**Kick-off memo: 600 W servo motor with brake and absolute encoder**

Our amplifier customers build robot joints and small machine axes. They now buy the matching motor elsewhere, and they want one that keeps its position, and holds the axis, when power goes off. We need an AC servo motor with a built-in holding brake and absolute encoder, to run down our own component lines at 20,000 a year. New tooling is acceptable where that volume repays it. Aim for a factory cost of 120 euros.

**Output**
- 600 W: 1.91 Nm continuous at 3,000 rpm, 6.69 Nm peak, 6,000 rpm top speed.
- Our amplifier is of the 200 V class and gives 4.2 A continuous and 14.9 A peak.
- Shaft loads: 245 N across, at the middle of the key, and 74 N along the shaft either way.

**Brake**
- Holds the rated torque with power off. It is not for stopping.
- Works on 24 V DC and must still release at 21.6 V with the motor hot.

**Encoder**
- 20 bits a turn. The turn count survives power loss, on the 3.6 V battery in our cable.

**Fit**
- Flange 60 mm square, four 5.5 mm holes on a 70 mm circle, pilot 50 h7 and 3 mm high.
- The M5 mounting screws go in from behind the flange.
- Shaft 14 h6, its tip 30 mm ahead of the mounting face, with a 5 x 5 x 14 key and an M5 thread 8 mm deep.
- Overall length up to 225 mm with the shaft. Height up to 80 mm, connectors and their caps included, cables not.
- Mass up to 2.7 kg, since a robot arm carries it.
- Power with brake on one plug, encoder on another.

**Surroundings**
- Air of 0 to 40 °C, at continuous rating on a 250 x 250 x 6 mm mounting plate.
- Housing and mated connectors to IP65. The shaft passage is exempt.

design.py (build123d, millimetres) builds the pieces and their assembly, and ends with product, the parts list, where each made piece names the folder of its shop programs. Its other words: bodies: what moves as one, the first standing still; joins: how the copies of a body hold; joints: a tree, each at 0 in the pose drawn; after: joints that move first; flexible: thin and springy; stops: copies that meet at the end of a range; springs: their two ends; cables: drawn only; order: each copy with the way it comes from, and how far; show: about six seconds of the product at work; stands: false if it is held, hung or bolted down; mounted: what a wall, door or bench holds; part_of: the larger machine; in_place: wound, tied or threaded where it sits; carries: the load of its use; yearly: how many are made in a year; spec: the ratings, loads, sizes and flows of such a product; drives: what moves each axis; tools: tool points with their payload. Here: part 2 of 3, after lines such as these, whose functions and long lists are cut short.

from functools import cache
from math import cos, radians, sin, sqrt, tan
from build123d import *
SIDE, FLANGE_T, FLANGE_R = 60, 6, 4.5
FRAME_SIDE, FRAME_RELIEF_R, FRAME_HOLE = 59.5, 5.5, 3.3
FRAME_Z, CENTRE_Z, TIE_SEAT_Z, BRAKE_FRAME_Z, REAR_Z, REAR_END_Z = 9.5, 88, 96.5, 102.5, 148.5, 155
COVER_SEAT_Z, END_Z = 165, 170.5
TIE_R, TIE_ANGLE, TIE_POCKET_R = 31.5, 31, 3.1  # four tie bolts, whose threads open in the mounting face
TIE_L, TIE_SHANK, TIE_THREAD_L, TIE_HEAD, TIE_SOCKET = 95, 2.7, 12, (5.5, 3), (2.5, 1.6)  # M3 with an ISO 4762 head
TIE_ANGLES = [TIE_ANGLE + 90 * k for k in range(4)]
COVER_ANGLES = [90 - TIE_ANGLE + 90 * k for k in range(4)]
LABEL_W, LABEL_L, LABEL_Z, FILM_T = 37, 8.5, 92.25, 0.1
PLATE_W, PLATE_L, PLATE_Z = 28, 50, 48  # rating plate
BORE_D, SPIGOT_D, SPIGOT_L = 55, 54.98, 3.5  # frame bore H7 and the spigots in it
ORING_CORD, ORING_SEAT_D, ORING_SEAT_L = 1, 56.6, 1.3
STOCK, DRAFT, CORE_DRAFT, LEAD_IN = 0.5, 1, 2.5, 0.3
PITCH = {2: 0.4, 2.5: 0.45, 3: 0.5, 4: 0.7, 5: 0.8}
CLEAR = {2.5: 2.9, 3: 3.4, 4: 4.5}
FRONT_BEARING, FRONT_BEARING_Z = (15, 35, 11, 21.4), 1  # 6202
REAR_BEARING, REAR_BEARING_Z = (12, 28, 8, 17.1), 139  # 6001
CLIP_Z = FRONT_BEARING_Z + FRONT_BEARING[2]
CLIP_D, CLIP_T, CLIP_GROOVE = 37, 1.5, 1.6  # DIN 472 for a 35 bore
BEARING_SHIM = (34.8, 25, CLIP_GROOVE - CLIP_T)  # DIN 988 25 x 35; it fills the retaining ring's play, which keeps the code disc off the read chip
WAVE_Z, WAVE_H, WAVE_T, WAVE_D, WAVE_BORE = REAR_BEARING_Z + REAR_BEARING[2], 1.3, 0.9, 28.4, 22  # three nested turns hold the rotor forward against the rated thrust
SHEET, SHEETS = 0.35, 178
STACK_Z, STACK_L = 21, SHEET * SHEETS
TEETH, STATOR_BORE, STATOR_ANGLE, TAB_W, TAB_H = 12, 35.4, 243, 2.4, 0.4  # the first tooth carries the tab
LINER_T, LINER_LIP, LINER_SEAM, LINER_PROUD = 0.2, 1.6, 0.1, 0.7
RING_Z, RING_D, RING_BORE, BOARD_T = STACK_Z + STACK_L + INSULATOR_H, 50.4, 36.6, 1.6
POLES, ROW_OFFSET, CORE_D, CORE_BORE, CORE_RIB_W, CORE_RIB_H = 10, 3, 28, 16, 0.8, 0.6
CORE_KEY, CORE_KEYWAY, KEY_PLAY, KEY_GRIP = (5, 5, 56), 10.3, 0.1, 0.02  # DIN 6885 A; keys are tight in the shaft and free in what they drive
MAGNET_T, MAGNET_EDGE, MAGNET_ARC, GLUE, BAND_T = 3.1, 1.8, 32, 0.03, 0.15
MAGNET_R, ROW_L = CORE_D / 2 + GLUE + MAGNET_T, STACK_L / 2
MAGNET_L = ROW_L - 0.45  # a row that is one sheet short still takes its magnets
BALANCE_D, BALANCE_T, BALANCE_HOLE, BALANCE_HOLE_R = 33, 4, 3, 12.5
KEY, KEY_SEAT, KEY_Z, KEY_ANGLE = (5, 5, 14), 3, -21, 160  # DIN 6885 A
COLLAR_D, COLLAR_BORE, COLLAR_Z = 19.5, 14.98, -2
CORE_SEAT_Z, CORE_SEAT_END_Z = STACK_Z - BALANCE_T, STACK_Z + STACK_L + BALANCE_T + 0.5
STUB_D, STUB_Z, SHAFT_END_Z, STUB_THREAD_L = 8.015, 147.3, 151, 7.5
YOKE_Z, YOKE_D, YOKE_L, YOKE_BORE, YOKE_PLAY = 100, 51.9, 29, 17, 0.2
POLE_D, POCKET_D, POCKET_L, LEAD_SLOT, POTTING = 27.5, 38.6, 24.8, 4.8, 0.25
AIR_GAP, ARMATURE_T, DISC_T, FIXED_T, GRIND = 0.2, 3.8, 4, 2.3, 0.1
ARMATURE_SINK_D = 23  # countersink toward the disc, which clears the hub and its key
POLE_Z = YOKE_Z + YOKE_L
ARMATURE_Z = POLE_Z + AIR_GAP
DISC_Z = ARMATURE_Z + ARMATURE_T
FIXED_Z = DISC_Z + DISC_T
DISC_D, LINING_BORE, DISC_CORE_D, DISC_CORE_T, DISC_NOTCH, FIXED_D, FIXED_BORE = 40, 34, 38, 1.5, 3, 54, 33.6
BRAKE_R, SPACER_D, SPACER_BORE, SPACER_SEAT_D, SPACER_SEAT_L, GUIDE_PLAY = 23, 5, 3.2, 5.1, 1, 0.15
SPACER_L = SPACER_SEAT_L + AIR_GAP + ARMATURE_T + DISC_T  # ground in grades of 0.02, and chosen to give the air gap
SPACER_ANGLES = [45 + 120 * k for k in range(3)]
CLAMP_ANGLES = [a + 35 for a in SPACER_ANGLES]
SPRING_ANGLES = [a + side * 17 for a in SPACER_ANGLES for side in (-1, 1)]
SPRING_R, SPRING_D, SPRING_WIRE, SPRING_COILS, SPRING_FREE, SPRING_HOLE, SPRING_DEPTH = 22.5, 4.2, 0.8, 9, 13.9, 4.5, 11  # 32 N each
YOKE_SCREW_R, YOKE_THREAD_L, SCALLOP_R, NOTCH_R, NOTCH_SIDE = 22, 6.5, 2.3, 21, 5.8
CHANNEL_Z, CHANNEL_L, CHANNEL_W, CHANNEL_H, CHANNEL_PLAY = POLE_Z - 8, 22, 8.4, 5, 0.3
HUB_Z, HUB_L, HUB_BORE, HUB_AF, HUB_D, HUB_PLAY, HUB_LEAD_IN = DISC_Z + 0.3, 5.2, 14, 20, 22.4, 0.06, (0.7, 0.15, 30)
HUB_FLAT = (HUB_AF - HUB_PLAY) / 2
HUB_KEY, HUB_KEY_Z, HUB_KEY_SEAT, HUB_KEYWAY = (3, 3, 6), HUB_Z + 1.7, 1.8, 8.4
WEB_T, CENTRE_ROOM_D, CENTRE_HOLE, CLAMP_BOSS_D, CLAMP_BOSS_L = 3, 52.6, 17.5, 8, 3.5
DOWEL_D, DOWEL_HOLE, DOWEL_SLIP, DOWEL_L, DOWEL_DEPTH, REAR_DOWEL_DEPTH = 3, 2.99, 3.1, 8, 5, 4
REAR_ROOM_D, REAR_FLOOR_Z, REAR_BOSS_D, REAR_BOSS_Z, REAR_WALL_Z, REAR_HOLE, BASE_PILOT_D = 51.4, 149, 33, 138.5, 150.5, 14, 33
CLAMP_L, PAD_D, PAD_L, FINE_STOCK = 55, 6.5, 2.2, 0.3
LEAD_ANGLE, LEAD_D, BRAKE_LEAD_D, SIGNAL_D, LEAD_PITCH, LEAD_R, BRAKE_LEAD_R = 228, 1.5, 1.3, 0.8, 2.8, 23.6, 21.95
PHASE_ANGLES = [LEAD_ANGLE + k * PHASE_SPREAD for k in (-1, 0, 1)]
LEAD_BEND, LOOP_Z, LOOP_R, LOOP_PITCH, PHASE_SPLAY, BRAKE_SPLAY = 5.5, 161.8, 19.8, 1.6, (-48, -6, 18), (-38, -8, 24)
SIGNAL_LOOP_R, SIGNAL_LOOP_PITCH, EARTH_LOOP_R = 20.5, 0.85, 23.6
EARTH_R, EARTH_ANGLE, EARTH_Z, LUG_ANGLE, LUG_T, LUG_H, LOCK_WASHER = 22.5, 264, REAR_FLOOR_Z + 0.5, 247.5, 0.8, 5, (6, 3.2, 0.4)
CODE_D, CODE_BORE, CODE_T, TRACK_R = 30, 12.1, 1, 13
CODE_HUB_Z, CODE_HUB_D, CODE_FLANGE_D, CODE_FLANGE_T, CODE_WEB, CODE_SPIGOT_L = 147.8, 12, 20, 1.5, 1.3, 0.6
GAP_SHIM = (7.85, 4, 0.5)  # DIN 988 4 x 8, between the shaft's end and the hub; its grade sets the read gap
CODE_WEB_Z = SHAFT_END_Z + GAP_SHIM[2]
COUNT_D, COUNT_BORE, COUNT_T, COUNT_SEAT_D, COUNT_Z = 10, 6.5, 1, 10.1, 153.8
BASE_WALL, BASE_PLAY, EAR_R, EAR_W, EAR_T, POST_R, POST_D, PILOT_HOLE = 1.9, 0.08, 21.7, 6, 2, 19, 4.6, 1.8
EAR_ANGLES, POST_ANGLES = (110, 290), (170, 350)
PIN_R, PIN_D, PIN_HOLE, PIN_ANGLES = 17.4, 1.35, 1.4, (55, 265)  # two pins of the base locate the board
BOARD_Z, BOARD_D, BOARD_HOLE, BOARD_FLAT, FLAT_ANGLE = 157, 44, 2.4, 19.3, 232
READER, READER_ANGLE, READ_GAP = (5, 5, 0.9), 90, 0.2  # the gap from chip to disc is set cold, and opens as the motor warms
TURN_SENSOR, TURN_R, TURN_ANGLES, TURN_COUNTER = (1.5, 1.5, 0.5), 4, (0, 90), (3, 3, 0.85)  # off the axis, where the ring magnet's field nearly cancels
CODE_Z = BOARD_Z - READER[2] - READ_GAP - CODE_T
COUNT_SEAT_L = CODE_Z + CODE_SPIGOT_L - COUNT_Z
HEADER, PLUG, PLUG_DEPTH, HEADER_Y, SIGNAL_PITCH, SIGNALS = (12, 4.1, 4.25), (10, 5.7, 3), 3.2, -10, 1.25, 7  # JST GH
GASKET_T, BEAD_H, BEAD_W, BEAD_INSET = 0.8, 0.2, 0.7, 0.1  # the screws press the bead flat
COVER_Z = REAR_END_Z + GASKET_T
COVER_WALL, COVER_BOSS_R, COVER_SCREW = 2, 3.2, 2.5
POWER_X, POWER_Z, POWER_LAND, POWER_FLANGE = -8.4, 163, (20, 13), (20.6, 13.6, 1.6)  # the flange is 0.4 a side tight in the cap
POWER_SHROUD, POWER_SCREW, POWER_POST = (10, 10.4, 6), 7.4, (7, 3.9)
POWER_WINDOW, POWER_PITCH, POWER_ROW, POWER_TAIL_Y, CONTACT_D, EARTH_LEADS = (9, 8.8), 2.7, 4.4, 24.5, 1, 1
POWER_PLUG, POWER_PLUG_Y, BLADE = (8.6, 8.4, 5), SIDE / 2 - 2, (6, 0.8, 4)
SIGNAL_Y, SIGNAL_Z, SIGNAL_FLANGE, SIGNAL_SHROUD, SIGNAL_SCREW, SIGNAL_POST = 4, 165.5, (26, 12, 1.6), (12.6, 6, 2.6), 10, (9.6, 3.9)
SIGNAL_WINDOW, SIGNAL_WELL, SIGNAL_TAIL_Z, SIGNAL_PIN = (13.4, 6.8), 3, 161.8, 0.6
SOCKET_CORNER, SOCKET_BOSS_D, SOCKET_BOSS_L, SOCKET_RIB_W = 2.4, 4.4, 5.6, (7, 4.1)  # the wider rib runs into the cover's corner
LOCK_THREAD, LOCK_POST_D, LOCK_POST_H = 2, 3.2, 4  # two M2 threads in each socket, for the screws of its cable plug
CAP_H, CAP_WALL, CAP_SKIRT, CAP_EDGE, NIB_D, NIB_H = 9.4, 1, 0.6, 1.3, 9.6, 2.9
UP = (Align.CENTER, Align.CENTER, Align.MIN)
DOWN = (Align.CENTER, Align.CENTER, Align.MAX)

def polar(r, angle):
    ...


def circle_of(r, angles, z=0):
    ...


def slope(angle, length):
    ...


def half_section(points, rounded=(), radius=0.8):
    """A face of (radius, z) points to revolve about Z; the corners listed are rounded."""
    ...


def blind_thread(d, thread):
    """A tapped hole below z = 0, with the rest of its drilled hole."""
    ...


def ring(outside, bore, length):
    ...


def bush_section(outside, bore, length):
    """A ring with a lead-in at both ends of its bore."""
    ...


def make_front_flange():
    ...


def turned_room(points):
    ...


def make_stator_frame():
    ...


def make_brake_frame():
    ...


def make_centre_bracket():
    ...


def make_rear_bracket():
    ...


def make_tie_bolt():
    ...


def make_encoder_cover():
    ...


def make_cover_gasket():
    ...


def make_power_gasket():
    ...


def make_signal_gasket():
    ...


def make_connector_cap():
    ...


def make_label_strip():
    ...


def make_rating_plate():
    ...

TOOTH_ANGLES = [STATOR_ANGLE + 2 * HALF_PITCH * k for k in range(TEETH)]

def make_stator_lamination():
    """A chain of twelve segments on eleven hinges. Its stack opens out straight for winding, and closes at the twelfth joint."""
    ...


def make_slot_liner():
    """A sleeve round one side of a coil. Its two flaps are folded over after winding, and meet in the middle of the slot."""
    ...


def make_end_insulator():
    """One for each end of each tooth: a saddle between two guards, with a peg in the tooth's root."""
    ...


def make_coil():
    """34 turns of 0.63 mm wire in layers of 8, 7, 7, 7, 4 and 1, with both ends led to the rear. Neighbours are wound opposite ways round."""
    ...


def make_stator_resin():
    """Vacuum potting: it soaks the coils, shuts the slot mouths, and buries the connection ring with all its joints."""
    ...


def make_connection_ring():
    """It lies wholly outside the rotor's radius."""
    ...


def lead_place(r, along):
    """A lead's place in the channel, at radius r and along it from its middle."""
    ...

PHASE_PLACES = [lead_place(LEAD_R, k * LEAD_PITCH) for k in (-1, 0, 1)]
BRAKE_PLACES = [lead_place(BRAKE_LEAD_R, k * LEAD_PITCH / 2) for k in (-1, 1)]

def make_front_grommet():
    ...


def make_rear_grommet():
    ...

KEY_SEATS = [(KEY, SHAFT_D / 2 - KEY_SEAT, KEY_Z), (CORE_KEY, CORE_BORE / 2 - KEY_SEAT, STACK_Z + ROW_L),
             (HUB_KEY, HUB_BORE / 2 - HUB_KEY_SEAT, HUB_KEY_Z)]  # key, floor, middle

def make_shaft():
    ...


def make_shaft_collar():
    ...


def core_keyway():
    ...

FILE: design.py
@cache
def make_rotor_lamination():
    """The ribs stand half the rows' offset off the keyway, so the front row is the same sheet turned over."""
    with BuildPart() as lamination:
        with BuildSketch():
            Circle(CORE_D / 2)
            with PolarLocations(CORE_D / 2, POLES, 180 / POLES + ROW_OFFSET / 2):
                RectangleRounded(2 * CORE_RIB_H, CORE_RIB_W, 0.2)
            Circle(CORE_BORE / 2, mode=Mode.SUBTRACT)
            add(core_keyway(), mode=Mode.SUBTRACT)
        extrude(amount=SHEET)
    return lamination.part


@cache
def make_magnet():
    r, a = CORE_D / 2 + GLUE, MAGNET_ARC / 2
    with BuildPart() as magnet:
        with BuildSketch():
            with BuildLine():
                ThreePointArc(polar(r, -a), (r, 0), polar(r, a))
                ThreePointArc(polar(r + MAGNET_EDGE, -a), (MAGNET_R, 0), polar(r + MAGNET_EDGE, a))
                for edge in (-a, a):
                    Line(polar(r, edge), polar(r + MAGNET_EDGE, edge))
            make_face()
        extrude(amount=MAGNET_L)
    return magnet.part


@cache
def make_magnet_band():
    return ring(2 * (MAGNET_R + BAND_T), 2 * MAGNET_R, STACK_L)


@cache
def make_balance_ring():
    with BuildPart() as balance:
        revolve(bush_section(BALANCE_D, CORE_BORE, BALANCE_T), Axis.Z)
        with PolarLocations(BALANCE_HOLE_R, POLES):
            Hole(BALANCE_HOLE / 2)
    return balance.part


# ---- Brake
def brake_outline(d, bore, guides=False):
    """A disc with room for the three clamp screws and the leads; with guides, it slides on the spacers and clears the lead channel."""
    start, floor = CLAMP_ANGLES[1], NOTCH_R - guides * CHANNEL_PLAY
    notch = [lead_place(SIDE, NOTCH_SIDE), lead_place(floor, NOTCH_SIDE), lead_place(floor, -slope((LEAD_ANGLE - start) / 2, NOTCH_R)), polar(NOTCH_R, start), polar(SIDE, start)]
    with BuildSketch() as outline:
        Circle(d / 2)
        Polygon(*notch, align=None, mode=Mode.SUBTRACT)
        fillet(outline.vertices().sort_by_distance((*notch[1], 0))[0], 0.8)
        for angles, width in [(CLAMP_ANGLES, 2 * SCALLOP_R)] + guides * [(SPACER_ANGLES, SPACER_D + GUIDE_PLAY)]:
            with Locations(*(Rot(0, 0, a) * Pos(BRAKE_R + 5, 0) for a in angles)):
                SlotCenterToCenter(10, width, mode=Mode.SUBTRACT)
        fillet([v for v in outline.vertices() if abs(Vector(v).length - d / 2) < 0.01 and abs(v.Y) > 0.01], 0.8)
        Circle(bore / 2, mode=Mode.SUBTRACT)
    return outline.sketch


def coil_pocket():
    """The coil's ring, and the slot that lets its leads out."""
    with BuildSketch(Plane.XY.offset(YOKE_L - POCKET_L)) as pocket:
        Circle(POCKET_D / 2)
        Circle(POLE_D / 2, mode=Mode.SUBTRACT)
        with Locations(Rot(0, 0, LEAD_ANGLE) * Pos(NOTCH_R, 0)):
            Rectangle(3, LEAD_SLOT, align=(Align.MAX, Align.CENTER))
    return pocket.sketch


@cache
def yoke_blank(stock):
    with BuildPart() as blank:
        extrude(brake_outline(YOKE_D, YOKE_BORE), amount=YOKE_L + stock)
        extrude(coil_pocket(), amount=YOKE_L, mode=Mode.SUBTRACT)
    return blank.part


@cache
def make_brake_yoke():
    with BuildPart() as yoke:
        add(yoke_blank(0))
        with Locations(*circle_of(SPRING_R, SPRING_ANGLES, YOKE_L)):
            Cylinder(SPRING_HOLE / 2, SPRING_DEPTH, align=DOWN, mode=Mode.SUBTRACT)
        with Locations(*circle_of(BRAKE_R, SPACER_ANGLES, YOKE_L)):
            Cylinder(SPACER_SEAT_D / 2, SPACER_SEAT_L, align=DOWN, mode=Mode.SUBTRACT)
        with Locations(*circle_of(BRAKE_R, SPACER_ANGLES, YOKE_L), *(place * Rot(180, 0, 0) for place in circle_of(YOKE_SCREW_R, SPACER_ANGLES))):
            add(blind_thread(3, YOKE_THREAD_L), mode=Mode.SUBTRACT)
    return yoke.part


@cache
def make_brake_coil():
    """1,600 turns of 0.25 mm wire, 58 ohms, wound in 19 layers on a mandrel; the leads are spliced on and taped down."""
    return ring(POCKET_D - 2 * POTTING, POLE_D + 2 * POTTING, POCKET_L - 3 * POTTING)


def brake_lead_root(k):
    """Where a lead leaves the coil, and its direction."""
    return Vector(*lead_place(POCKET_D / 2 - POTTING, (k - 0.5) * LEAD_PITCH), CHANNEL_Z - 6), Vector(*polar(1, LEAD_ANGLE), 1).normalized()


@cache
def make_brake_resin():
    """It seals the coil in the yoke and anchors its leads."""
    with BuildPart() as resin:
        extrude(coil_pocket(), amount=POCKET_L - POTTING)
        with Locations((0, 0, YOKE_L - POCKET_L + POTTING)):
            add(make_brake_coil(), mode=Mode.SUBTRACT)
        with Locations(*(Plane(root - (0, 0, YOKE_Z), z_dir=way) for root, way in map(brake_lead_root, range(2)))):
            Cylinder(BRAKE_LEAD_D / 2 + 0.05, 4, align=UP, mode=Mode.SUBTRACT)
    return resin.part


@cache
def make_lead_channel():
    """A trough that keeps all five leads off the armature and the disc; it is open toward the frame."""
    with BuildPart() as channel:
        with BuildSketch():
            RectangleRounded(2 * CHANNEL_H, CHANNEL_W, 2 * LINER_T, align=(Align.MIN, Align.CENTER))
            with Locations((LINER_T, 0)):
                RectangleRounded(2 * CHANNEL_H, CHANNEL_W - 2 * LINER_T, LINER_T, align=(Align.MIN, Align.CENTER), mode=Mode.SUBTRACT)
            Rectangle(2 * CHANNEL_H, 2 * CHANNEL_W, mode=Mode.INTERSECT)
        extrude(amount=CHANNEL_L)
    return channel.part


@cache
def make_brake_spring():
    return ring(SPRING_D, SPRING_D - 2 * SPRING_WIRE, SPRING_DEPTH + AIR_GAP)


@cache
def make_armature():
    """Its bore is countersunk, so that it neither lands on the hub nor is drawn toward it; the pole side keeps its whole face."""
    with BuildPart() as armature:
        extrude(brake_outline(YOKE_D, YOKE_BORE, guides=True), amount=ARMATURE_T)
        with Locations((0, 0, ARMATURE_T)):
            CounterSinkHole(YOKE_BORE / 2, ARMATURE_SINK_D / 2, counter_sink_angle=90)
    return armature.part


@cache
def make_fixed_plate():
    with BuildPart() as plate:
        extrude(brake_outline(FIXED_D, FIXED_BORE), amount=FIXED_T)
        with Locations(*circle_of(BRAKE_R, SPACER_ANGLES)):
            Hole(SPACER_BORE / 2)
    return plate.part


@cache
def make_brake_spacer():
    return ring(SPACER_D, SPACER_BORE, SPACER_L)


@cache
def hub_blank(stock):
    """A hexagon with a tapered nose, which finds the disc; its flats and bore are sized after sintering."""
    length, land, taper = HUB_LEAD_IN
    with BuildPart() as blank:
        for flat, inset, amount, lean in ((HUB_FLAT + stock, 0, HUB_L - length, 0), (HUB_FLAT, land, -length, taper)):
            with BuildSketch(Plane.XY.offset(length)):
                RegularPolygon(flat - inset, 6, major_radius=False)
                Circle(HUB_D / 2 - inset, mode=Mode.INTERSECT)
            extrude(amount=amount, taper=lean)
        with BuildSketch():
            Circle(HUB_BORE / 2 - stock)
            Rectangle(HUB_KEYWAY, HUB_KEY[0] + KEY_PLAY, align=(Align.MIN, Align.CENTER))
        extrude(amount=HUB_L, mode=Mode.SUBTRACT)
    return blank.part


@cache
def make_brake_hub():
    return hub_blank(0)


@cache
def make_disc_core():
    with BuildPart() as core:
        with BuildSketch() as blank:
            Circle(DISC_CORE_D / 2)
            RegularPolygon(HUB_AF / 2, 6, major_radius=False, mode=Mode.SUBTRACT)
            fillet([v for v in blank.vertices() if Vector(v).length < LINING_BORE / 2], 0.8)
            with PolarLocations(DISC_CORE_D / 2, 6, 30):
                Circle(DISC_NOTCH / 2, mode=Mode.SUBTRACT)
        extrude(amount=DISC_CORE_T)
    return core.part


DISC_CORE_PLACE = Pos(0, 0, (DISC_T - DISC_CORE_T) / 2)


@cache
def make_disc_lining():
    with BuildPart() as lining:
        add(ring(DISC_D, LINING_BORE, DISC_T))
        with Locations(DISC_CORE_PLACE):
            add(make_disc_core(), mode=Mode.SUBTRACT)
    return lining.part


# ---- Encoder
def encoder_hub_outside():
    r, flange, seat = CODE_HUB_D / 2, CODE_FLANGE_D / 2, CODE_Z - CODE_HUB_Z
    return [(r - LEAD_IN, 0), (r, LEAD_IN), (r, seat - CODE_FLANGE_T), (flange, seat - CODE_FLANGE_T), (flange, seat), (r, seat), (r, seat + CODE_SPIGOT_L - LEAD_IN), (r - LEAD_IN, seat + CODE_SPIGOT_L)]


@cache
def make_encoder_hub():
    bore, deep, top = round(STUB_D) / 2, CODE_WEB_Z - CODE_HUB_Z, CODE_Z + CODE_SPIGOT_L - CODE_HUB_Z
    with BuildPart() as hub:
        revolve(half_section([*encoder_hub_outside(), (COUNT_SEAT_D / 2 + LEAD_IN, top), (COUNT_SEAT_D / 2, top - LEAD_IN),
                              (COUNT_SEAT_D / 2, top - COUNT_SEAT_L), (COUNT_BORE / 2, top - COUNT_SEAT_L),
                              (COUNT_BORE / 2, deep + CODE_WEB), (CLEAR[3] / 2, deep + CODE_WEB), (CLEAR[3] / 2, deep), (bore, deep), (bore, LEAD_IN), (bore + LEAD_IN, 0)]), Axis.Z)
    return hub.part


@cache
def make_code_disc():
    return ring(CODE_D, CODE_BORE, CODE_T)


@cache
def make_count_magnet():
    return ring(COUNT_D, COUNT_BORE, COUNT_T)


@cache
def encoder_base_moulding():
    height, bore = BOARD_Z - REAR_FLOOR_Z, BASE_PILOT_D / 2 - FINE_STOCK
    with BuildPart() as base:
        with BuildSketch():
            Circle(bore + BASE_WALL + slope(DRAFT, height))
        extrude(amount=height, taper=DRAFT / 2)
        with Locations(*circle_of(POST_R, POST_ANGLES)):
            Cone(POST_D / 2 + 0.1, POST_D / 2, height, align=UP)
        with BuildSketch():
            with Locations(*(Rot(0, 0, a) * Pos(EAR_R - EAR_W / 2, 0) for a in EAR_ANGLES)):
                SlotCenterToCenter(EAR_W, EAR_W)
        extrude(amount=EAR_T, taper=DRAFT)
        Cone(bore, bore + slope(DRAFT / 2, height), height, align=UP, mode=Mode.SUBTRACT)
        with Locations(*circle_of(EAR_R, EAR_ANGLES)):
            Hole(CLEAR[3] / 2)
        with Locations(*circle_of(POST_R, POST_ANGLES)):
            Cone(PILOT_HOLE / 2 - 0.07, PILOT_HOLE / 2, height, align=UP, mode=Mode.SUBTRACT)
        with Locations(*circle_of(PIN_R, PIN_ANGLES, height)):
            Cylinder(PIN_D / 2, BOARD_T - LEAD_IN, align=UP)
        with Locations(*circle_of(PIN_R, PIN_ANGLES, height + BOARD_T - LEAD_IN)):
            Cone(PIN_D / 2, PIN_D / 2 - 0.2, LEAD_IN, align=UP)
    return base.part


BASE_SEAT = [((BASE_PILOT_D + BASE_PLAY) / 2 + LEAD_IN, 0), ((BASE_PILOT_D + BASE_PLAY) / 2, LEAD_IN), ((BASE_PILOT_D + BASE_PLAY) / 2, EAR_T)]


@cache
def make_encoder_base():
    """Its seat on the rear bracket's pilot is bored after moulding."""
    with BuildPart() as base:
        add(encoder_base_moulding())
        revolve(turned_room(BASE_SEAT), Axis.Z, mode=Mode.SUBTRACT)
    return base.part


@cache
def make_encoder_board():
    with BuildPart() as board:
        with BuildSketch():
            Circle(BOARD_D / 2)
            with Locations(Rot(0, 0, FLAT_ANGLE) * Pos(BOARD_FLAT, 0)):
                Rectangle(BOARD_D, BOARD_D, align=(Align.MIN, Align.CENTER), mode=Mode.SUBTRACT)
            with Locations(*circle_of(POST_R, POST_ANGLES)):
                Circle(BOARD_HOLE / 2, mode=Mode.SUBTRACT)
            with Locations(*circle_of(PIN_R, PIN_ANGLES)):
                Circle(PIN_HOLE / 2, mode=Mode.SUBTRACT)
        extrude(amount=BOARD_T)
    return board.part


# ---- Bought parts
@cache
def make_read_chip():
    with BuildPart() as chip:
        Box(*READER, align=DOWN)
    return chip.part


@cache
def make_turn_sensor():
    with BuildPart() as sensor:
        Box(*TURN_SENSOR, align=DOWN)
    return sensor.part


@cache
def make_turn_counter():
    with BuildPart() as counter:
        Box(*TURN_COUNTER, align=UP)
    return counter.part


@cache
def make_board_header():
    with BuildPart() as header:
        Box(*HEADER, align=UP)
        with Locations((0, PLUG_DEPTH - HEADER[1] / 2, HEADER[2] / 2)):
            Box(*PLUG, align=(Align.CENTER, Align.MAX, Align.CENTER), mode=Mode.SUBTRACT)
    return header.part


@cache
def make_board_plug():
    with BuildPart() as plug:
        Box(*PLUG, align=(Align.CENTER, Align.MAX, Align.CENTER))
    return plug.part


POWER_PINS = [[((1 - k) * POWER_PITCH, row * POWER_ROW / 2) for k in range(3)] for row in (-1, 1)]  # U V W, furthest from the encoder board; brake, brake, earth
SIGNAL_PINS = [((k - (SIGNALS - 1) / 2) * SIGNAL_PITCH, 0) for k in range(SIGNALS)]


def lock_posts(post):
    return [Pos(side * post[0], -side * post[1]) for side in (-1, 1)]


def socket(flange, shroud, window, screw, post, well, pins, pin_d):
    """A flanged socket with a keyed shroud, and two brass threads for the screws that draw its cable plug down on the plug's seal; z = 0 lies on its gasket."""
    with BuildPart() as body:
        with BuildSketch():
            RectangleRounded(*flange[:2], SOCKET_CORNER)
            with GridLocations(2 * screw, 1, 2, 1):
                Circle(BOARD_HOLE / 2, mode=Mode.SUBTRACT)
        extrude(amount=flange[2])
        with BuildSketch():
            RectangleRounded(*shroud[:2], 1.2)
        extrude(amount=flange[2] + shroud[2])
        with BuildSketch():
            RectangleRounded(window[0] - 0.4, window[1] - 0.4, 0.9)
        extrude(amount=-GASKET_T - COVER_WALL)
        with BuildSketch(Plane.XY.offset(flange[2] - well)):
            RectangleRounded(shroud[0] - 1.6, shroud[1] - 1.6, 0.4)
            with Locations((shroud[0] / 4, shroud[1] / 2 - 1)):
                Rectangle(1, 1, mode=Mode.SUBTRACT)
        extrude(amount=shroud[2] + well, mode=Mode.SUBTRACT)
        with Locations(*lock_posts(post)):
            Cylinder(LOCK_POST_D / 2, LOCK_POST_H, align=UP)
            with Locations((0, 0, STOCK)):
                Cylinder(LOCK_THREAD / 2, LOCK_POST_H, align=UP, mode=Mode.SUBTRACT)
        with Locations(*pins):
            Hole(pin_d / 2)
    return body.part


@cache
def make_power_socket():
    """A wall outside and a blade inside part the mains row from the brake's; the blade stands off centre and keys the inner plug."""
    with BuildPart() as body:
        add(socket(POWER_FLANGE, POWER_SHROUD, POWER_WINDOW, POWER_SCREW, POWER_POST, 0, POWER_PINS[0] + POWER_PINS[1], CONTACT_D))
        with Locations((0, 0, POWER_FLANGE[2])):
            Box(POWER_SHROUD[0] - 1, BLADE[1], POWER_SHROUD[2], align=UP)
        with Locations((CONTACT_D / 2, 0, -GASKET_T - COVER_WALL)):
            Box(*BLADE, align=DOWN)
    return body.part


@cache
def make_power_plug():
    """The housing on the motor's six leads, with a closed cell for each crimped contact."""
    with BuildPart() as plug:
        with BuildSketch():
            RectangleRounded(*POWER_PLUG[:2], 0.9)
        extrude(amount=-POWER_PLUG[2])
        with Locations((CONTACT_D / 2, 0)):
            Box(*BLADE, align=DOWN, mode=Mode.SUBTRACT)
        with Locations(*POWER_PINS[0], *POWER_PINS[1]):
            Hole(CONTACT_D / 2)
            with Locations((0, 0, POWER_TAIL_Y - POWER_PLUG_Y)):
                Cylinder(LEAD_D / 2, POWER_PLUG[2], align=DOWN, mode=Mode.SUBTRACT)
    return plug.part


@cache
def make_signal_socket():
    return socket(SIGNAL_FLANGE, SIGNAL_SHROUD, SIGNAL_WINDOW, SIGNAL_SCREW, SIGNAL_POST, SIGNAL_WELL, SIGNAL_PINS, SIGNAL_PIN)


@cache
def make_contact(d, tail, tip):
    with BuildPart() as contact:
        with Locations((0, 0, -tail)):
            Cylinder(d / 2, tail + tip, align=UP)
        chamfer(contact.edges().sort_by(Axis.Z)[-1], d / 4)
    return contact.part


LUG_REACH = (Vector(polar(EARTH_R, LUG_ANGLE)) - Vector(polar(EARTH_R, EARTH_ANGLE)))


@cache
def make_earth_lug():
    with BuildPart() as lug:
        with BuildSketch():
            Circle(5.5 / 2)
            Rectangle(LUG_REACH.length, 2.4, align=(Align.MIN, Align.CENTER))
            Circle(3.2 / 2, mode=Mode.SUBTRACT)
        extrude(amount=LUG_T)
        with Locations((LUG_REACH.length, 0)):
            Cylinder(1.3, LUG_H, align=UP)
        with Locations((LUG_REACH.length, 0, LUG_T)):
            Cylinder(LEAD_D / 2, LUG_H, align=UP, mode=Mode.SUBTRACT)
    return lug.part


@cache
def make_key(size):
    width, height, length = size
    with BuildPart() as key:
        with BuildSketch(Plane.YZ):
            SlotOverall(length, width, rotation=90)
        extrude(amount=height)
        chamfer(key.faces().sort_by(Axis.X)[-1].edges(), 0.2)
    return key.part


@cache
def make_inner_ring(bearing):
    bore, _, width, shoulder = bearing
    return ring(shoulder, bore, width)


@cache
def make_outer_ring(bearing):
    _, outside, width, shoulder = bearing
    with BuildPart() as outer:
        add(ring(outside, shoulder + 0.4, width))
        chamfer(outer.edges().filter_by(GeomType.CIRCLE).group_by(SortBy.RADIUS)[-1], 0.3)
    return outer.part


@cache
def make_retaining_ring():
    with BuildPart() as clip:
        with BuildSketch():
            Circle(CLIP_D / 2)
            with Locations((0, 0.7)):
                Circle(CLIP_D / 2 - 2.7, mode=Mode.SUBTRACT)
            with Locations(*circle_of(CLIP_D / 2 - 2.9, (70, 110))):
                Circle(2.3)
                Circle(1, mode=Mode.SUBTRACT)
            Polygon((0, 0), polar(CLIP_D, 78), polar(CLIP_D, 102), align=None, mode=Mode.SUBTRACT)
        extrude(amount=CLIP_T)
    return clip.part


@cache
def make_wave_washer():
    rise = (WAVE_H + 0.2 - WAVE_T) / 2
    rims = [Edge.make_spline([Vector(*polar(d / 2, a), rise * (1 + cos(radians(3 * a))) - 0.1) for a in range(0, 360, 15)], periodic=True, parameters=list(range(25))) for d in (WAVE_BORE, WAVE_D)]
    with BuildPart() as washer:
        add(Solid.extrude(Face.make_surface_from_curves(*rims), (0, 0, WAVE_T)))
    return washer.part


@cache
def make_o_ring():
    with BuildPart() as o_ring:
        Torus((BORE_D + ORING_CORD) / 2, ORING_CORD / 2)
    return o_ring.part


@cache
def make_dowel():
    with BuildPart() as dowel:
        Cylinder(DOWEL_D / 2, DOWEL_L, align=UP)
        chamfer(dowel.edges().filter_by(GeomType.CIRCLE), 0.3)
    return dowel.part


HEADS = {("cap", 3): (5.5, 3, 2.5), ("cap", 4): (7, 4, 3), ("button", 3): (5.7, 1.65, 2), ("pan", 3): (5.6, 2.4, 0), ("pan", 2.5): (5, 2.1, 0), ("pan", 2.2): (4.2, 1.83, 0)}  # across, high, key

@cache
def make_screw(kind, d, length):
    across, high, key = HEADS[kind, d]
    r, edge, tip = across / 2, (0.1 if kind == "cap" else 0.55) * high, 0.12 * d
    with BuildPart() as screw:
        revolve(half_section([(0, -length), (d / 2 - tip, -length), (d / 2, tip - length), (d / 2, 0), (r, 0), (r, high - edge), (r - edge, high), (0, high)]), Axis.Z)
        with BuildSketch(Plane.XY.offset(high)):
            if key:
                RegularPolygon(key / 2, 6, major_radius=False)
            else:
                Rectangle(0.5 * across, 0.2 * d)
                Rectangle(0.2 * d, 0.5 * across)
        extrude(amount=-0.55 * high, mode=Mode.SUBTRACT)
    return screw.part


# ---- Assembly: the motor lies on its side with the shaft toward -y
MOTOR = Plane((0, 0, SIDE / 2), x_dir=(-1, 0, 0), z_dir=(0, 1, 0)).location
TURN_OVER = Rot(180, 0, 0)
POWER_PAD = MOTOR * Pos(POWER_X, SIDE / 2, POWER_Z) * Rot(-90, 0, 0)
SIGNAL_PAD = MOTOR * Pos(0, SIGNAL_Y, SIGNAL_Z)
POWER_SEAT, SIGNAL_SEAT = POWER_PAD * Pos(0, 0, GASKET_T), SIGNAL_PAD * Pos(0, 0, GASKET_T)
PLUG_Y, PLUG_Z = HEADER_Y - HEADER[1] / 2 + PLUG_DEPTH, BOARD_Z + BOARD_T + HEADER[2] / 2


def at(z, angle=0, r=0):
    return MOTOR * Rot(0, 0, angle) * Pos(r, 0, z)


ROTOR_PLACES = [at(STACK_Z + (k + 1) * SHEET, KEY_ANGLE) * TURN_OVER if k < SHEETS / 2 else at(STACK_Z + k * SHEET, KEY_ANGLE) for k in range(SHEETS)]
MAGNET_ANGLES = [KEY_ANGLE + side * ROW_OFFSET / 2 + k * 360 / POLES for side in (-1, 1) for k in range(POLES)]


if __name__ == "__main__":
    power_tail = SIDE / 2 + GASKET_T - POWER_TAIL_Y
    power_tip, signal_tip = POWER_FLANGE[2] + POWER_SHROUD[2] - 1.5, SIGNAL_FLANGE[2] + SIGNAL_SHROUD[2] - 0.5
    signal_tail = SIGNAL_Z + GASKET_T - SIGNAL_TAIL_Z + SIGNAL_D / 2
    half_seat = ORING_SEAT_L / 2
    assembly = Compound(children=[
        at(0) * make_front_flange(),  # Front flange-1
        at(FRAME_Z) * make_stator_frame(),  # Stator frame-1
        at(CENTRE_Z) * make_centre_bracket(),  # Centre bracket-1
        at(REAR_Z) * Rot(0, 180, 0) * make_brake_frame(),  # Brake frame-1
        at(REAR_Z) * make_rear_bracket(),  # Rear bracket-1
        at(REAR_END_Z) * make_cover_gasket(),  # Cover gasket-1
        at(COVER_Z) * make_encoder_cover(),  # Encoder cover-1
        *[at(z) * make_o_ring() for z in (FRAME_Z + half_seat, CENTRE_Z - half_seat, BRAKE_FRAME_Z + half_seat, REAR_Z - half_seat)],  # O-ring
        *[at(TIE_SEAT_Z, a, TIE_R) * make_tie_bolt() for a in TIE_ANGLES],  # Tie bolt
        *[at(REAR_FLOOR_Z, a, BRAKE_R) * make_screw("cap", 4, CLAMP_L) for a in CLAMP_ANGLES],  # Clamp screw
        *[at(COVER_SEAT_Z, a, TIE_R) * make_screw("pan", COVER_SCREW, 16) for a in COVER_ANGLES],  # Cover screw
        at(BRAKE_FRAME_Z - DOWEL_DEPTH, COVER_ANGLES[2], TIE_R) * make_dowel(),  # Dowel-1
        at(REAR_Z + REAR_DOWEL_DEPTH - DOWEL_L, TIE_ANGLES[2], TIE_R) * make_dowel(),  # Dowel-2
        at(FRONT_BEARING_Z) * make_outer_ring(FRONT_BEARING),  # Front bearing outer ring-1
        at(FRONT_BEARING_Z) * make_inner_ring(FRONT_BEARING),  # Front bearing inner ring-1
        at(CLIP_Z) * ring(*BEARING_SHIM),  # Bearing shim-1
        at(CLIP_Z + BEARING_SHIM[2]) * make_retaining_ring(),  # Retaining ring-1
        at(REAR_BEARING_Z) * make_outer_ring(REAR_BEARING),  # Rear bearing outer ring-1
        at(REAR_BEARING_Z) * make_inner_ring(REAR_BEARING),  # Rear bearing inner ring-1
        at(WAVE_Z) * make_wave_washer(),  # Wave washer-1
        *[at(STACK_Z + k * SHEET, STATOR_ANGLE) * make_stator_lamination() for k in range(SHEETS)],  # Stator lamination
        *[at(z, a) * Rot(side, 0, 0) * make_end_insulator() for z, side in ((STACK_Z, 180), (STACK_Z + STACK_L, 0)) for a in TOOTH_ANGLES],  # End insulator
        *[at(STACK_Z + STACK_L / 2, a) * Rot(side, 0, 0) * make_slot_liner() for side in (0, 180) for a in TOOTH_ANGLES],  # Slot liner
        *[at(STACK_Z, a) * make_coil() for a in TOOTH_ANGLES],  # Stator coil
        at(STACK_Z) * make_stator_resin(),  # Stator resin-1
        at(RING_Z) * make_connection_ring(),  # Connection ring-1
        at(YOKE_Z) * make_front_grommet(),  # Front grommet-1
        at(REAR_FLOOR_Z) * make_rear_grommet(),  # Rear grommet-1
        at(0, KEY_ANGLE) * make_shaft(),  # Shaft-1
        at(KEY_Z, KEY_ANGLE, KEY_SEATS[0][1]) * make_key(KEY),  # Shaft key-1
        at(COLLAR_Z) * make_shaft_collar(),  # Shaft collar-1
        *[at(z) * make_balance_ring() for z in (CORE_SEAT_Z, STACK_Z + STACK_L)],  # Balance ring
        at(KEY_SEATS[1][2], KEY_ANGLE, KEY_SEATS[1][1]) * make_key(CORE_KEY),  # Core key-1
        *[place * make_rotor_lamination() for place in ROTOR_PLACES],  # Rotor lamination
        *[at(STACK_Z + k // POLES * (STACK_L - MAGNET_L), angle) * make_magnet() for k, angle in enumerate(MAGNET_ANGLES)],  # Rotor magnet
        at(STACK_Z) * make_magnet_band(),  # Magnet band-1
        at(YOKE_Z) * make_brake_yoke(),  # Brake yoke-1
        *[at(YOKE_Z - WEB_T, a, YOKE_SCREW_R) * TURN_OVER * make_screw("cap", 3, 8) for a in SPACER_ANGLES],  # Yoke screw
        at(POLE_Z - POCKET_L + POTTING) * make_brake_coil(),  # Brake coil-1
        at(YOKE_Z) * make_brake_resin(),  # Brake resin-1
        at(CHANNEL_Z, LEAD_ANGLE, NOTCH_R) * make_lead_channel(),  # Lead channel-1
        *[at(POLE_Z - SPRING_DEPTH, a, SPRING_R) * make_brake_spring() for a in SPRING_ANGLES],  # Brake spring
        *[at(POLE_Z - SPACER_SEAT_L, a, BRAKE_R) * make_brake_spacer() for a in SPACER_ANGLES],  # Brake spacer
        at(ARMATURE_Z) * make_armature(),  # Armature-1
        at(KEY_SEATS[2][2], KEY_ANGLE, KEY_SEATS[2][1]) * make_key(HUB_KEY),  # Hub key-1
        at(HUB_Z, KEY_ANGLE) * make_brake_hub(),  # Brake hub-1
        at(DISC_Z, KEY_ANGLE) * DISC_CORE_PLACE * make_disc_core(),  # Disc core-1
        at(DISC_Z, KEY_ANGLE) * make_disc_lining(),  # Disc lining-1
        at(FIXED_Z) * make_fixed_plate(),  # Fixed plate-1
        *[at(FIXED_Z + FIXED_T, a, BRAKE_R) * make_screw("cap", 3, 16) for a in SPACER_ANGLES],  # Plate screw
        at(EARTH_Z) * Pos(polar(EARTH_R, EARTH_ANGLE)) * Rot(0, 0, (EARTH_ANGLE + LUG_ANGLE) / 2 - 90) * make_earth_lug(),  # Earth lug-1
        at(EARTH_Z + LUG_T, EARTH_ANGLE, EARTH_R) * ring(*LOCK_WASHER),  # Earth washer-1
        at(EARTH_Z + LUG_T + LOCK_WASHER[2], EARTH_ANGLE, EARTH_R) * make_screw("pan", 3, 8),  # Earth screw-1
        at(SHAFT_END_Z) * ring(*GAP_SHIM),  # Gap shim-1
        at(CODE_HUB_Z) * make_encoder_hub(),  # Encoder hub-1
        at(CODE_Z) * make_code_disc(),  # Code disc-1
        at(COUNT_Z) * make_count_magnet(),  # Count magnet-1
        at(CODE_WEB_Z + CODE_WEB) * make_screw("button", 3, 8),  # Hub screw-1
        at(REAR_FLOOR_Z) * make_encoder_base(),  # Encoder base-1
        *[at(REAR_FLOOR_Z + EAR_T, a, EAR_R) * make_screw("pan", 3, 8) for a in EAR_ANGLES],  # Base screw
        at(BOARD_Z) * make_encoder_board(),  # Encoder board-1
        at(BOARD_Z, READER_ANGLE, TRACK_R) * make_read_chip(),  # Read chip-1
        *[at(BOARD_Z, a, TURN_R) * make_turn_sensor() for a in TURN_ANGLES],  # Turn sensor
        at(BOARD_Z + BOARD_T) * make_turn_counter(),  # Turn counter-1
        at(BOARD_Z + BOARD_T) * Pos(0, HEADER_Y) * make_board_header(),  # Board header-1
        at(PLUG_Z) * Pos(0, PLUG_Y) * make_board_plug(),  # Board plug-1
        *[at(BOARD_Z + BOARD_T, a, POST_R) * make_screw("pan", 2.2, 6.5) for a in POST_ANGLES],  # Board screw
        POWER_PAD * make_power_gasket(),  # Power gasket-1
        POWER_SEAT * make_power_socket(),  # Power socket-1
        *[POWER_SEAT * Pos(pin) * make_contact(CONTACT_D, power_tail, power_tip) for pin in POWER_PINS[0] + POWER_PINS[1][:2]],  # Power contact
        POWER_SEAT * Pos(POWER_PINS[1][2]) * make_contact(CONTACT_D, power_tail, power_tip + EARTH_LEADS),  # Earth contact-1
        POWER_PAD * Pos(0, 0, POWER_PLUG_Y - SIDE / 2) * make_power_plug(),  # Power plug-1
        *[POWER_SEAT * Pos(x, 0, POWER_FLANGE[2]) * make_screw("pan", 2.2, 6.5) for x in (-POWER_SCREW, POWER_SCREW)],  # Socket screw
        SIGNAL_PAD * make_signal_gasket(),  # Signal gasket-1
        SIGNAL_SEAT * make_signal_socket(),  # Signal socket-1
        *[SIGNAL_SEAT * Pos(pin) * make_contact(SIGNAL_PIN, signal_tail, signal_tip) for pin in SIGNAL_PINS],  # Signal contact
        *[SIGNAL_SEAT * Pos(x, 0, SIGNAL_FLANGE[2]) * make_screw("pan", 2.2, 6.5) for x in (-SIGNAL_SCREW, SIGNAL_SCREW)],  # Socket screw
        POWER_SEAT * Pos(0, 0, -CAP_SKIRT) * make_connector_cap(),  # Connector cap-1
        at(LABEL_Z) * Pos(0, SIDE / 2 - slope(DRAFT, TIE_SEAT_Z - LABEL_Z)) * Rot(-90 - DRAFT, 0, 0) * make_label_strip(),  # Label strip-1
        at(PLATE_Z, 90) * Pos(0, FRAME_SIDE / 2) * Rot(-90, 0, 0) * make_rating_plate(),  # Rating plate-1
    ])


def world(x, y, z):
    return [-x, z, SIDE / 2 + y]


def copies(name, count, first=1):
    return [f"{name}-{k}" for k in range(first, first + count)]


def made(name, material, finish, **more):
    return {name: {"folder": name.lower().replace(" ", "_"), "material": material, "finish": finish, **more}}


def tapped(d, places, start, end):
    return [{"male": False, "d": d, "pitch": PITCH[d], "from": [p.position.X, p.position.Y, start], "to": [p.position.X, p.position.Y, end]} for p in places]


def lead(d, finish, *points):
    """A lead through (x, y, z) places of the motor, each with its direction."""
    return {"d": d, "finish": finish, "through": [["housing", world(*p), [-way[0], way[2], way[1]]] for p, way in points]}


def heading(angle):
    return (*polar(1, angle), 0)


def service_loop(place, splay, row, k, lane):
    """From the lead channel a quarter turn round the inside of the cover into cell k of a row of the plug; this length lets the cover be laid open."""
    pin, offset = POWER_PINS[row][k]
    z, way, inner = POWER_Z - offset, Vector(place).normalized().rotate(Axis.Z, splay - 90), LOOP_R + k * LOOP_PITCH
    level = max(z, LOOP_Z)
    return [((*place, level - LEAD_BEND), ALONG), (tuple(Vector(*place, level) + way * LEAD_BEND), tuple(way)), ((*polar(lane, 180), level), heading(90)),
            ((*polar(inner, 140), level), heading(45)), ((POWER_X + pin, POWER_PLUG_Y - POWER_PLUG[2], z), heading(90)), ((POWER_X + pin, POWER_TAIL_Y, z), heading(90))]


def phase_lead(k, finish):
    place = PHASE_PLACES[k]
    return lead(LEAD_D, finish, ((*polar(LEAD_R, PHASE_ANGLES[k]), RING_Z + BOARD_T), ALONG), ((*place, YOKE_Z - WEB_T), ALONG), ((*place, FIXED_Z), ALONG),
                *service_loop(place, PHASE_SPLAY[k], 0, k, LOOP_R + k * LOOP_PITCH))


def brake_lead(k, finish):
    (root, way), place = brake_lead_root(k), BRAKE_PLACES[k]
    return lead(BRAKE_LEAD_D, finish, (tuple(root), tuple(way)), (tuple(root + way * 2.2), tuple(way)), ((*place, CHANNEL_Z - 1), ALONG), ((*place, FIXED_Z), ALONG),
                *service_loop(place, BRAKE_SPLAY[k], 1, k, LOOP_R + k * LOOP_PITCH))


def earth_lead(finish):
    place = polar(EARTH_R, LUG_ANGLE)
    return lead(LEAD_D, finish, ((*place, EARTH_Z + LUG_T), ALONG), *service_loop(place, BRAKE_SPLAY[2], 1, 2, EARTH_LOOP_R))


def signal_lead(k, finish):
    """65 mm or more round the side of the cover that the mains leads leave free, so that the plug goes in with the cover laid beside the motor."""
    x, lane = SIGNAL_PINS[k][0], SIGNAL_LOOP_R + (SIGNALS - 1 - k) * SIGNAL_LOOP_PITCH
    return lead(SIGNAL_D, finish, ((x, PLUG_Y - PLUG[1], PLUG_Z), heading(270)), *(((*polar(lane, a), SIGNAL_TAIL_Z), heading(a + 90)) for a in (-55, -20, 20, 55)),
                ((x, SIGNAL_Y + 9, SIGNAL_TAIL_Z), heading(270)), ((x, SIGNAL_Y + SIGNAL_PIN / 2, SIGNAL_TAIL_Z), heading(270)))


def lock_threads(post):
    return tapped(LOCK_THREAD, lock_posts(post), LOCK_POST_H, STOCK)


def put(names, way, travel):
    return {"put": [names] if isinstance(names, str) else names, "from": way, "travel": travel}


ALONG, BACK, FRONT, TOP = (0, 0, 1), [0, 1, 0], [0, -1, 0], [0, 0, 1]
STATOR_SHEETS, ROTOR_SHEETS = copies("Stator lamination", SHEETS), copies("Rotor lamination", SHEETS)
COILS, LINERS, MAGNETS, SPRINGS = copies("Stator coil", TEETH), copies("Slot liner", 2 * TEETH), copies("Rotor magnet", 2 * POLES), copies("Brake spring", len(SPRING_ANGLES))
INSULATORS = copies("End insulator", 2 * TEETH)
POWER_UNIT = "feed-through power socket with inner crimp plug, 6-way, keyed, leading earth, 2 x M2 for the cable plug, 250 V 7 A (21 A for 3 s), IP65 when mated"
SIGNAL_UNIT = "encoder socket, 7-way, keyed, contacts moulded in, 2 x M2 for the cable plug, 30 V 1 A, IP65 when mated"
BOARD_UNIT = "wire-to-board connector JST GH, 7-way, latching, 50 V 1 A, 105 C"


def outward(angle):
    return [-cos(radians(angle)), 0, sin(radians(angle))]


product = {
    "name": "AC servo motor, 600 W, with brake and absolute encoder",
    "yearly": 20000,
    "pieces": {
        **made("Front flange", "aluminium A380", "aluminium", threads=tapped(3, circle_of(TIE_R, TIE_ANGLES), FRAME_Z, 0)),
        **made("Stator frame", "aluminium 6063-T6", "black paint"),
        **made("Centre bracket", "aluminium A380", "black paint"),
        **made("Brake frame", "aluminium 6063-T6", "black paint"),
        **made("Rear bracket", "aluminium A380", "black paint"),
        **made("Tie bolt", "bolt steel 23MnB4", "blackened steel", threads=[{"male": True, "d": 3, "pitch": PITCH[3], "from": [0, 0, TIE_THREAD_L - TIE_L], "to": [0, 0, -TIE_L]}]),
        **made("Encoder cover", "PBT-GF30 V0", "black plastic"),
        **made("Cover gasket", "rubber NBR", "black rubber"),
        **made("Power gasket", "rubber NBR", "black rubber"),
        **made("Signal gasket", "rubber NBR", "black rubber"),
        **made("Front grommet", "rubber EPDM", "black rubber"),
        **made("Rear grommet", "rubber EPDM", "black rubber"),
        **made("Connector cap", "TPE", "black plastic"),
        **made("Label strip", "PET", "white plastic"),
        **made("Rating plate", "PET", "light grey plastic"),
        **made("Stator lamination", "electrical steel M270-35A", "steel"),
        **made("End insulator", "PBT-GF30 V0", "white plastic"),
        # Liners and channel are of polyester film faced with aramid paper, class F
        **made("Slot liner", "PET", "white plastic", flexible=True),
        **made("Lead channel", "PET", "white plastic", flexible=True),
        **made("Connection ring", "FR4", "green plastic"),
        **made("Shaft", "steel C45", "steel"),
        **made("Shaft collar", "sintered stainless steel", "stainless steel"),
        **made("Rotor lamination", "electrical steel M270-35A", "steel"),
        **made("Balance ring", "sintered bronze", "bronze"),
        **made("Brake yoke", "sintered steel", "blackened steel"),  # a soft magnetic iron grade
        **made("Brake spring", "spring steel", "steel"),
        **made("Brake spacer", "cold-heading steel C10C", "blackened steel"),
        **made("Armature", "steel DC01", "blackened steel"),
        **made("Fixed plate", "steel DC01", "blackened steel"),
        **made("Brake hub", "sintered steel", "steel"),
        **made("Disc core", "stainless steel 304", "stainless steel"),
        **made("Disc lining", "bakelite", "brown plastic"),  # a phenolic holding-brake compound with a static friction of 0.4 on ground steel
        **made("Encoder hub", "aluminium 6061-T6", "aluminium"),
        **made("Encoder base", "PBT-GF30 V0", "black plastic"),
        **made("Encoder board", "FR4", "green plastic"),
        "Stator coil": {"bought": "enamelled copper wire 0.63 mm, grade 2, class F, 34 turns", "material": "copper", "finish": "copper", "grams": 14},
        "Stator resin": {"bought": "filled epoxy potting resin, class F", "material": "epoxy", "finish": "clear", "grams": 28},
        "Brake coil": {"bought": "enamelled copper wire 0.25 mm, grade 1, class F, 1600 turns: brake coil 24 V 10 W", "material": "copper", "finish": "copper", "grams": 74},
        "Brake resin": {"bought": "filled epoxy potting resin, class F", "material": "epoxy", "finish": "clear", "grams": 5},
        "Rotor magnet": {"bought": "NdFeB arc magnet N42SH, nickel plated", "material": "NdFeB", "finish": "nickel", "grams": 5.3},
        "Magnet band": {"bought": "glass fibre banding tape 0.15 mm, epoxy impregnated", "material": "glass fibre", "finish": "#d8cf9f plastic", "grams": 1.9},
        "Code disc": {"bought": "reflective glass code disc, 30 mm, absolute track", "material": "glass", "finish": "chrome", "grams": 1.5},
        "Count magnet": {"bought": "NdFeB ring magnet, magnetised across", "material": "NdFeB", "finish": "nickel", "grams": 0.35},
        "Read chip": {"bought": "reflective absolute encoder chip with LED, QFN32, 3.3 V 30 mA, 125 C, to lie within 0.4 mm of its track", "finish": "black plastic", "grams": 0.1},
        "Turn sensor": {"bought": "magnetic latch, TMR, 1.5 x 1.5 x 0.5, sensitive along the board, switches within 3 mT, 1 kHz or faster, 1.8 to 5.5 V, 125 C", "finish": "black plastic", "grams": 0.003},
        "Turn counter": {"bought": "low-power microcontroller, QFN20 3x3, 1.8 to 5.5 V, 125 C", "finish": "black plastic", "grams": 0.02},
        "Board header": {"bought": BOARD_UNIT, "finish": "white plastic", "grams": 0.3},
        "Board plug": {"bought": BOARD_UNIT, "finish": "white plastic", "grams": 0.2},
        "Power socket": {"bought": POWER_UNIT, "material": "PBT-GF30 V0", "finish": "black plastic", "grams": 1.8, "threads": lock_threads(POWER_POST)},
        "Power plug": {"bought": POWER_UNIT, "material": "PBT-GF30 V0", "finish": "white plastic", "grams": 0.6},
        "Earth contact": {"bought": POWER_UNIT, "material": "brass", "finish": "gold", "grams": 0.1},
        "Power contact": {"bought": POWER_UNIT, "material": "brass", "finish": "gold", "grams": 0.1},
        "Signal socket": {"bought": SIGNAL_UNIT, "material": "PBT-GF30 V0", "finish": "black plastic", "grams": 1.2, "threads": lock_threads(SIGNAL_POST)},
        "Signal contact": {"bought": SIGNAL_UNIT, "material": "brass", "finish": "gold", "grams": 0.02},
        "Earth lug": {"bought": "ring terminal M3, 0.5 mm2, bent 90 degrees", "material": "copper", "finish": "tin", "grams": 0.3},
        "Shaft key": {"bought": "parallel key DIN 6885 A 5x5x14", "material": "steel C45", "finish": "steel", "grams": 2.5},
        "Core key": {"bought": "parallel key DIN 6885 A 5x5x56", "material": "steel C45", "finish": "steel", "grams": 10.8},
        "Hub key": {"bought": "parallel key DIN 6885 A 3x3x6", "material": "steel C45", "finish": "steel", "grams": 0.4},
        "Retaining ring": {"bought": "circlip DIN 472 35x1.5", "material": "spring steel", "finish": "blackened steel", "grams": 3.5, "flexible": True},
        "Wave washer": {"bought": "nested wave washer 22 x 28.4 x 0.3, three turns, three waves, 2.4 high when free, 165 N at 1.3", "material": "spring steel", "finish": "blackened steel", "grams": 1.8, "flexible": True},
        "Bearing shim": {"bought": "shim washer DIN 988 25x35x0.1, graded from 0.06 to 0.46 in steps of 0.02", "material": "spring steel", "finish": "steel", "grams": 0.36},
        "Gap shim": {"bought": "shim washer DIN 988 4x8x0.5, graded from 0.2 to 1.0 in steps of 0.02", "material": "spring steel", "finish": "steel", "grams": 0.14},
        "Front bearing outer ring": {"bought": "BEARING 6202"},
        "Front bearing inner ring": {"bought": "BEARING 6202"},
        "Rear bearing outer ring": {"bought": "BEARING 6001"},
        "Rear bearing inner ring": {"bought": "BEARING 6001"},
        "O-ring": {"bought": "ORING 55x1"},
        "Dowel": {"bought": "ISO2338 3x8"},
        # Tie bolts and all screws in metal are set with thread lock, except the earth screw; only the hub screw's is listed as a join
        "Clamp screw": {"bought": f"ISO4762 M4x{CLAMP_L}"},
        "Cover screw": {"bought": "ISO7045 M2.5x16", "finish": "blackened steel"},
        "Plate screw": {"bought": "ISO4762 M3x16"},
        "Yoke screw": {"bought": "ISO4762 M3x8"},
        "Hub screw": {"bought": "ISO7380 M3x8"},
        "Base screw": {"bought": "ISO7045 M3x8"},
        "Earth screw": {"bought": "ISO7045 M3x8"},
        "Earth washer": {"bought": "serrated lock washer DIN 6798 A 3.2", "material": "spring steel", "finish": "zinc steel", "grams": 0.06},
        "Board screw": {"bought": "TAPPING 2.2x6.5"},
        "Socket screw": {"bought": "TAPPING 2.2x6.5"},
    },
    "bodies": {
        "housing": ["Front flange-1"],
        "rotor": ["Shaft-1", "Shaft key-1", "Shaft collar-1", "Front bearing inner ring-1", "Rear bearing inner ring-1", *copies("Balance ring", 2), *ROTOR_SHEETS, *MAGNETS,
                  "Magnet band-1", "Core key-1", "Hub key-1", "Brake hub-1", "Gap shim-1", "Encoder hub-1", "Code disc-1", "Count magnet-1", "Hub screw-1"],
        "armature": ["Armature-1"],
        "disc": ["Disc core-1", "Disc lining-1"],
    },
    "joins": [
        *[[sheet, "Stator frame-1", "press"] for sheet in STATOR_SHEETS],
        *[[sheet, following, "glue"] for sheet, following in zip(STATOR_SHEETS, STATOR_SHEETS[1:])],  # the strip's bonding varnish, baked in the stacking jig
        *[[sheet, "Shaft-1", "press"] for sheet in ROTOR_SHEETS],
        *[[coil, "Stator resin-1", "glue"] for coil in COILS],
        *[[coil, "Connection ring-1", "solder"] for coil in COILS],
        *[[end, "Stator resin-1", "glue"] for end in INSULATORS],
        # Each magnet is bonded over 240 mm2 to the 88 sheets of its row
        *[[magnet, f"Balance ring-{1 + k // POLES}", "glue"] for k, magnet in enumerate(MAGNETS)],
        *[[magnet, "Magnet band-1", "glue"] for magnet in MAGNETS],
        ["Stator resin-1", "Stator frame-1", "glue"],
        *[[piece, "Shaft-1", "press"] for piece in ("Shaft key-1", "Core key-1", "Hub key-1", "Shaft collar-1", "Front bearing inner ring-1", "Rear bearing inner ring-1", "Brake hub-1", "Encoder hub-1", *copies("Balance ring", 2))],
        ["Hub screw-1", "Shaft-1", "glue"],  # thread lock
        ["Code disc-1", "Encoder hub-1", "glue"],
        ["Count magnet-1", "Encoder hub-1", "glue"],
        ["Disc lining-1", "Disc core-1", "overmould"],
        ["Brake resin-1", "Brake yoke-1", "glue"],
        ["Brake coil-1", "Brake resin-1", "glue"],
        ["Lead channel-1", "Brake yoke-1", "glue"],
        ["Dowel-1", "Centre bracket-1", "press"],
        ["Dowel-2", "Rear bracket-1", "press"],
        ["Front grommet-1", "Centre bracket-1", "press"],
        ["Rear grommet-1", "Rear bracket-1", "press"],
        ["Read chip-1", "Encoder board-1", "solder"],
        *[[sensor, "Encoder board-1", "solder"] for sensor in copies("Turn sensor", len(TURN_ANGLES))],
        ["Turn counter-1", "Encoder board-1", "solder"],
        ["Board header-1", "Encoder board-1", "solder"],
        ["Connector cap-1", "Power socket-1", "press"],
        ["Label strip-1", "Centre bracket-1", "glue"],
        ["Rating plate-1", "Stator frame-1", "glue"],
    ],
    "joints": [
        {"name": "brake", "type": "slide", "on": "housing", "moves": "armature", "at": world(0, 0, ARMATURE_Z), "axis": FRONT, "range": [0, AIR_GAP]},
        {"name": "shaft", "type": "hinge", "on": "housing", "moves": "rotor", "at": world(0, 0, 0), "axis": FRONT, "after": {"brake": AIR_GAP}},
        {"name": "disc float", "type": "slide", "on": "rotor", "moves": "disc", "at": world(0, 0, DISC_Z), "axis": FRONT, "range": [0, AIR_GAP], "after": {"brake": AIR_GAP}},
    ],
    "stops": [
        {"joint": "brake", "at": 0, "between": ["Armature-1", "Disc lining-1"]},
        {"joint": "brake", "at": AIR_GAP, "between": ["Armature-1", "Brake yoke-1"]},
        {"joint": "disc float", "at": 0, "between": ["Disc lining-1", "Fixed plate-1"]},
        {"joint": "disc float", "at": AIR_GAP, "between": ["Disc lining-1", "Armature-1"]},
    ],
    "springs": [{"copy": spring, "from": ["housing", world(*polar(SPRING_R, a), POLE_Z - SPRING_DEPTH)], "to": ["armature", world(*polar(SPRING_R, a), ARMATURE_Z)]}
                for spring, a in zip(SPRINGS, SPRING_ANGLES)],
    "drives": [
        # Twelve teeth and ten poles: 136 turns a phase on 0.36 mWb give 0.50 Nm/A with warm magnets, and 6.8 Nm at 14.9 A; 36,000 degrees a second are 6,000 rpm.
        # A phase has 1.1 ohms, and 1.91 Nm take 3.9 A: 71 W of hot copper loss, 92 W with iron and brake. On the rating's plate of 250 x 250 x 6
        # in air of 40 C the frame reaches about 110 C, the winding and the brake coil 122 C, and the encoder board 100 C.
        # The brake's 191 N of springs hold 2.8 Nm, and the rated torque down to a friction of 0.27. At 21.6 V and 120 C its coil pulls with 315 N
        # across the new gap of 0.2, and lifts the armature until the lining has worn the gap to 0.3;
        # that coil moves the joint "brake", which is no axis of the controller and has no drive of its own
        {"joint": "shaft", "by": ["Stator coil-1", "Rotor magnet-1"], "rated": 1.91, "peak": 6.69, "speed": 36000, "brake": True},
    ],
    "tools": [{"on": "Shaft-1", "at": world(0, 0, KEY_Z), "payload_kg": 25}],
    # Supplies, all from the amplifier's cabinet:
    #   motor    three phases of 200 V, 4.2 A rated and 14.9 A peak, from the amplifier's fused inverter, whose two-channel torque-off input the stop button opens;
    #            power contacts 1 to 3, inner plug, red, white and blue leads of 0.5 mm2, connection ring, twelve coils in star
    #            the leads have three layers of ETFE (reinforced insulation, 155 C), and cross the cover 5 mm above the encoder board
    #            the amplifier's overload model and the encoder's overheat alarm protect the winding; the motor has no fuse of its own
    #   brake    24 V DC, 0.41 A, from a relay with a varistor across its output; power contacts 4 and 5, inner plug, two yellow leads, brake coil
    #   earth    earth contact, which makes first; inner plug, green lead of 0.5 mm2, lug on a bare seat, lock washer and screw of its own in the rear bracket
    #   encoder  5 V DC, 0.1 A, from the amplifier, and 3.6 V from the battery in its cable, which keeps the turn sensors and their counter running; signal contacts 1 to 7
    #            (5 V, 0 V, battery +, battery -, data +, data -, shield), seven leads, plug and header of the encoder board
    "cables": [
        *[phase_lead(k, f"{colour} plastic") for k, colour in enumerate(("red", "white", "blue"))],
        *[brake_lead(k, "yellow plastic") for k in range(2)],
        earth_lead("green plastic"),
        *[signal_lead(k, f"{colour} plastic") for k, colour in enumerate(("red", "black", "orange", "brown", "blue", "white", "grey"))],
    ],
    "order": [
        # The motor is built up on its shaft. One end of the shaft stands on the anvil at every pressing, so that no press force goes through a bearing
        {"put": ["Shaft-1"]},
        put("Balance ring-1", BACK, 135),
        put("Core key-1", outward(KEY_ANGLE), 6),
        {"group": "core", "steps": [put(sheet, BACK, 2) for sheet in ROTOR_SHEETS]},
        put("@core", BACK, 135),  # it is stacked on a keyed mandrel, and pressed over from there
        put("Balance ring-2", BACK, 70),
        *[put(magnet, outward(angle), 5) for magnet, angle in zip(MAGNETS, MAGNET_ANGLES)],
        {"put": ["Magnet band-1"], "in_place": "wound"},
        {"group": "flange", "steps": [
            {"put": ["Front flange-1"]},
            put(["Front bearing outer ring-1", "Front bearing inner ring-1"], BACK, 20),
            put("Bearing shim-1", BACK, 10),  # the thickest grade that lets the ring snap home
            put("Retaining ring-1", BACK, 10),
            put("O-ring-1", BACK, 10),
        ]},
        put("@flange", FRONT, 50),  # a sleeve through the gap seal's bore presses on the inner ring
        put("Shaft collar-1", FRONT, 35),
        # The bonded stack is opened out straight at its hinges, so that each tooth stands free. It is insulated and wound so,
        # the liners are folded shut, and it is rolled up on a mandrel, where a band holds it until the frame takes over; these steps are given on the closed ring
        {"group": "stator", "steps": [
            *[put(sheet, BACK, 2) for sheet in STATOR_SHEETS],
            put(INSULATORS[:TEETH], FRONT, 5),
            put(INSULATORS[TEETH:], BACK, 5),
            put(LINERS[:TEETH], BACK, 70),
            put(LINERS[TEETH:], BACK, 70),
            {"put": COILS, "in_place": "wound"},
            put("Connection ring-1", BACK, 5),
            put("Stator frame-1", FRONT, 85),  # heated to 180 C; the tabs run in its groove until its shoulder meets the stack
            {"put": ["Stator resin-1"], "in_place": "poured"},
        ]},
        # From here until the encoder hub is on, the shaft's tip stands on the anvil, and the fixture's collet holds it square.
        # The fixture keeps the flange from turning, and its slide guides the stator, so the magnets stay off the bore
        put("@stator", BACK, 145),
        put("Hub key-1", outward(KEY_ANGLE), 5),
